We build power shelves that slide into a backplane, and our harness shop ends their supply cables in a drawer connector.
We need a male crimp power contact for that connector, to suit the housing, socket and tools we already have.

1. Volume and price: 100,000 a year, at no more than €1.20 each, finished and gauged.
2. Current: 35 A continuous. The contact's own metal may lose no more than 0.1 W with the metal at 105 °C.
3. Socket: standard size 8, for a finished pin diameter of 3.60 ± 0.02 mm. Its fingers grip from 4 to 10 mm ahead of the housing's step, and there is room for the pin up to 14 mm ahead. The fingers stand at 3.4 mm when open to the air. The socket floats, and can start up to 0.5 mm off the pin's axis, all play included.
4. Life: 500 matings in indoor rack air.
5. Wire: stranded copper, 8 to 10 AWG. The wire well must be at least 4.55 mm wide and 10.41 mm deep, as is standard for size 8. With the contact gripped by its pin, an 8 AWG joint must hold a 980 N pull.
6. Crimping: our four-indent tool rests on the rear face that the housing catches, and presses from 5 to 8 mm behind it. The operator must be able to see that the strands are fully home.
7. Housing: the contact enters from the rear, through an 8.1 mm cavity, up to a step with a 4.5 mm opening. Spring tines, with their ends 1.2 mm behind the step, close to a 7.2 mm circle. The contact must stay put under 100 N along its axis, either way. No live metal may stand out of the cavity's rear, 15.5 mm behind the step.
8. Replacement: our release tube, 7.0 mm in the bore, must slide over the crimped contact and open the tines.

---

**What the neighbours fix and what they leave open**

The socket fixes the pin's diameter at 3.60 mm. Its section is π/4 × 3.6² = 10.2 mm², so 35 A gives 3.4 A/mm². No other section in the current path should be smaller than this.

There are three mechanical loads. The wire pull of 980 N runs from the crimp to the pin. The 100 N along the axis goes into the housing's step one way and its tines the other. The socket's fingers also wipe the pin 500 times.

Three things are free: how the wire well joins the pin, what the tines catch, and the metal.

**One solid piece, or a joint in the current path**

A pin pressed into a separate tube would need less turning, but it puts one more joint in a 35 A path and adds a second part to make and fit.

A contact rolled from 1 mm sheet has less metal: π × 2.6 × 1 = 8.2 mm² in the pin, or 4.3 A/mm². Its seam would run under the socket's fingers and along the crimp. If the die costs €60,000, that is €0.60 a piece over the first year, half the price.

I choose one solid piece, with pin, flange and barrel on one axis.

**Copper that cuts cleanly**

Taking the pin and barrel wall in series, length over section is 12.7/10.2 + 12.7/18.6 = 1.93 per mm.

- Free-cutting brass, at about 6.6 × 10⁻⁵ Ω·mm, gives 0.13 mΩ. At 35 A that is 0.16 W even when cool, so it misses the 0.1 W limit. It is also more likely to crack under the indenters.
- Copper at 105 °C, at about 2.4 × 10⁻⁵ Ω·mm, gives 0.046 mΩ and 0.06 W.

Pure copper makes long, stringy chips that slow an automatic lathe, and the price does not allow for that. Half-hard tellurium copper, C14500, breaks its chips and keeps most of the conductivity.

**A flange for the step and the tines**

The tines need a square shoulder. One way is to leave the whole rear at 7.9 mm and cut a groove for them, but then the 7.0 mm release tube cannot slide over it. A flange ahead of a narrower barrel works with both.

The flange is 7.9 mm across, which leaves 0.1 mm a side in the cavity. It is 1.1 mm thick, so the tines have 0.1 mm to drop in behind it. Its edges are rounded by only 0.1 mm and the barrel's root by 0.2 mm. That leaves a flat 0.3 mm wide on the rear face, from 7.1 to 7.7 mm in diameter. The tines reach in to 7.2 mm, so they overlap 0.25 mm of it. A 7.5 mm flange would leave them 0.05 mm.

On the front face the pin's root fillet of 0.3 mm ends at 4.2 mm in diameter, inside the step's 4.5 mm opening, so the flange seats flat.

**A barrel between the wire and the release tube**

The bore is 4.6 mm, a stock drill size just over the 4.55 mm minimum. The barrel is 6.7 mm outside, which leaves 0.15 mm a side under the release tube for any bulge from the crimp. The wall is then 1.05 mm.

The depth follows from what the operator must see. A 1.5 mm inspection hole has its rear edge 10.65 mm from the mouth, so strands that show in it are already past the required 10.41 mm. The bore runs at full diameter to 12.3 mm, 0.15 mm beyond the hole. The hole goes through one wall only and leaves 17.0 mm² of barrel there. A 0.3 mm chamfer at the mouth gathers the strands.

The crimp band ends 8 mm behind the flange, with 4.7 mm of barrel left to the mouth. The hole lies ahead of the band, with 2.95 mm between them.

**How close the drill may come to the pin**

The 118° drill cone stays in as the wire stop. Its tip is 13.68 mm from the mouth, just short of the flange's front face at 13.8 mm. Between the cone and the root fillet the metal is 1.14 mm thick at the least. The smallest section, a cone from the drill tip out to the fillet, is π × 1.80 × 1.84 = 10.4 mm², just above the pin's 10.2 mm². Drilling 0.7 mm deeper would cut it to about 6 mm².

**A nose that finds a floating socket**

With the socket 0.5 mm off, the near edge of its 3.4 mm opening lies 1.7 − 0.5 = 1.2 mm from the pin's axis. A pin with only a 0.3 mm chamfer has a flat end 1.5 mm in radius, and would butt against that edge. A full hemisphere of 1.8 mm radius meets it on a slope and pushes the socket over.

The pin is 12.7 mm long from the flange. Its cylinder runs to 10.9 mm, past the fingers' 10 mm, and its tip stays inside the 14 mm of room.

**Silver, since gold would take the price**

The outside is about 510 mm². One micron of gold on it weighs about 10 mg, which at €80 a gram is €0.80 of the €1.20. Tin is cheap but soft, and wears and frets under sprung fingers. I specify 5 µm of silver over a thin strike, at a few cents. It adds 0.01 mm to the pin's diameter, so the pin is turned that much under 3.60 mm.

**Turning at 100,000 a year**

Cold heading would save metal, but it rounds the flange. An edge radius of 0.4 mm would use up the whole rear flat. Turning from bar keeps the flange square and holds the pin's diameter.

- First chucking: face, rough, drill a 4.3 mm pilot, chamfer the mouth, finish the barrel and flange, part off.
- Second chucking: a collet grips the plain barrel while the pin and nose are turned, with a light last cut.
- Jig: cross-drill the inspection hole, then open the bore to 4.6 mm. In this order the second drill cuts off the burr that the cross drill leaves inside, where tumbling does not reach.
- Tumble, wash, barrel-plate and gauge. The inspection hole also vents the blind bore in the bath.

An 8 mm bar can measure 7.91 mm and would not clean up to 7.9 mm, so I start from 10 mm bar. Nothing is bought in except bar and plating.

**From stripped wire to mated shelf**

The contact itself needs no assembly. The harness shop strips about 12.5 mm of wire, pushes the strands in until they fill the hole, and crimps. The contact goes into the housing from the rear until the tines click, and a tug on the wire proves it. To replace it, the release tube opens the tines and the wire draws the contact out.

**Check against the brief**

1. Volume: not shown. The cycle times of both chuckings and the drilling jig must first be set against 100,000 a year. Price: not costed. Bar, machining, plating and gauging must be priced against the €1.20 before release. Each 3.7 g contact takes about 20 g of bar (29 mm of 10 mm bar), so most of the copper goes back as chips. An 8.5 or 9 mm bar would waste less if it can be had.
2. Loss: met by calculation, 0.06 W. The crimp and socket add more; the mated pair may reach 0.7 W, an estimate still to be tested.
3. Socket: met. The diameter is 3.60 mm plated, to be gauged. With the 0.1 mm of play taken rearwards, the cylinder still reaches 10.8 mm. The tip is at 12.7 mm.
4. 500 matings: to be tested.
5. Wire well: met, 4.59 mm wide when plated and 12.3 mm deep. Pull: the pin sees 980/10.2 = 96 MPa, against a yield above 200 MPa. The crimp itself is to be tested, above all on 10 AWG, whose 5.3 mm² fills only a third of the bore.
6. Crimp band: met. View of the strands: met when they fill the hole, which puts them 12.15 mm deep.
7. Housing fit: met. The barrel ends 13.9 mm behind the step at most, and with the hole filled a 12.5 mm strip leaves about 0.35 mm of bare wire behind it. Live metal thus ends at 14.25 mm, inside the cavity's 15.5 mm. Holding 100 N: to be tested. The tines' overlap falls to 0.15 mm on one side when the contact lies against the cavity wall. A thinner crimp wall would not add to it, since the tines close no further than 7.2 mm.
8. Release tube: to be tested. It has 0.15 mm a side before crimping; the bulge of the crimped barrel and the opening of the tines are still to be proved.

design.py (build123d, millimetres) builds the pieces and their assembly, and ends with product, the parts list, where each made piece names the folder of its shop programs. Its other words: bodies: what moves as one, the first standing still; order: each copy with the way it comes from, and how far; part_of: the larger machine; yearly: how many are made in a year; spec: the ratings, loads, sizes and flows of such a product; tools: tool points with their payload.

FILE: design.py
"""Crimp power contact pin: size 8, 35 A, for 8 to 10 AWG wire."""

from math import radians, tan

from build123d import *


PIN_D = 3.6  # size 8 contact pin, with a hemispherical nose
PIN_L = 12.7
FLANGE_D = 7.9  # held between the housing's step and its retainer tines
FLANGE_T = 1.1
BARREL_D = 6.7  # size 8 crimp barrel
BARREL_L = 12.7
ROOT_R = 0.3  # pin to flange
NECK_R = 0.2  # barrel to flange, small to leave a flat for the tines
RIM_R = 0.1  # both edges of the flange
END_R = 0.2  # the barrel's rear edge
BORE_D = 4.6  # takes 8 to 10 AWG strands
BORE_DEPTH = 12.3  # at full diameter, past the inspection hole
DRILL_POINT = 118  # included angle of the bore's floor
MOUTH_CHAMFER = 0.3  # gathers the strands
HOLE_D = 1.5  # wire inspection hole and plating vent
HOLE_SETBACK = 1.3  # its centre behind the flange

NOSE_R = PIN_D / 2
FLANGE_TOP = BARREL_L + FLANGE_T
LENGTH = FLANGE_TOP + PIN_L
HOLE_Z = BARREL_L - HOLE_SETBACK
BORE_TIP = BORE_DEPTH + BORE_D / 2 / tan(radians(DRILL_POINT / 2))


def make_contact_pin():
    with BuildPart() as contact:
        # Barrel, flange, pin and nose
        with BuildSketch(Plane.XZ):
            with BuildLine():
                FilletPolyline(
                    (0, 0), (BARREL_D / 2, 0), (BARREL_D / 2, BARREL_L),
                    (FLANGE_D / 2, BARREL_L), (FLANGE_D / 2, FLANGE_TOP),
                    (PIN_D / 2, FLANGE_TOP), (PIN_D / 2, LENGTH - NOSE_R),
                    radius=(END_R, NECK_R, RIM_R, RIM_R, ROOT_R),
                )
                CenterArc((0, LENGTH - NOSE_R), NOSE_R, 0, 90)
                Line((0, LENGTH), (0, 0))
            make_face()
        revolve(axis=Axis.Z)

        # Blind wire bore with its lead-in and drill cone
        with BuildSketch(Plane.XZ):
            Polygon(
                (0, 0), (BORE_D / 2 + MOUTH_CHAMFER, 0), (BORE_D / 2, MOUTH_CHAMFER),
                (BORE_D / 2, BORE_DEPTH), (0, BORE_TIP), align=None,
            )
        revolve(axis=Axis.Z, mode=Mode.SUBTRACT)

        # Inspection hole; the far wall stays whole
        with BuildSketch(Plane.YZ):
            with Locations((0, HOLE_Z)):
                Circle(HOLE_D / 2)
        extrude(amount=FLANGE_D / 2, mode=Mode.SUBTRACT)
    return contact.part


if __name__ == "__main__":
    assembly = Compound(children=[
        Location((0, 0, 0)) * make_contact_pin(),  # Contact pin-1
    ])

product = {
    "name": "Crimp power contact pin, size 8",
    "yearly": 100000,
    "part_of": "backplane power connector",
    "pieces": {
        "Contact pin": {"folder": "contact_pin", "material": "copper", "finish": "silver"},
    },
    "bodies": {"contact": ["Contact pin-1"]},
    "order": [{"put": ["Contact pin-1"]}],
    "spec": {
        "size": [FLANGE_D, FLANGE_D, LENGTH],
        "grams": 3.7,
        "amps": {"Contact pin-1": 35},
        "mates": [["Contact pin-1", "size 8 contact pin"], ["Contact pin-1", "8 to 10 AWG wire"]],
        "swap": {"pull": [0, 0, -1], "grip": "Contact pin-1", "tools": True},
    },
}
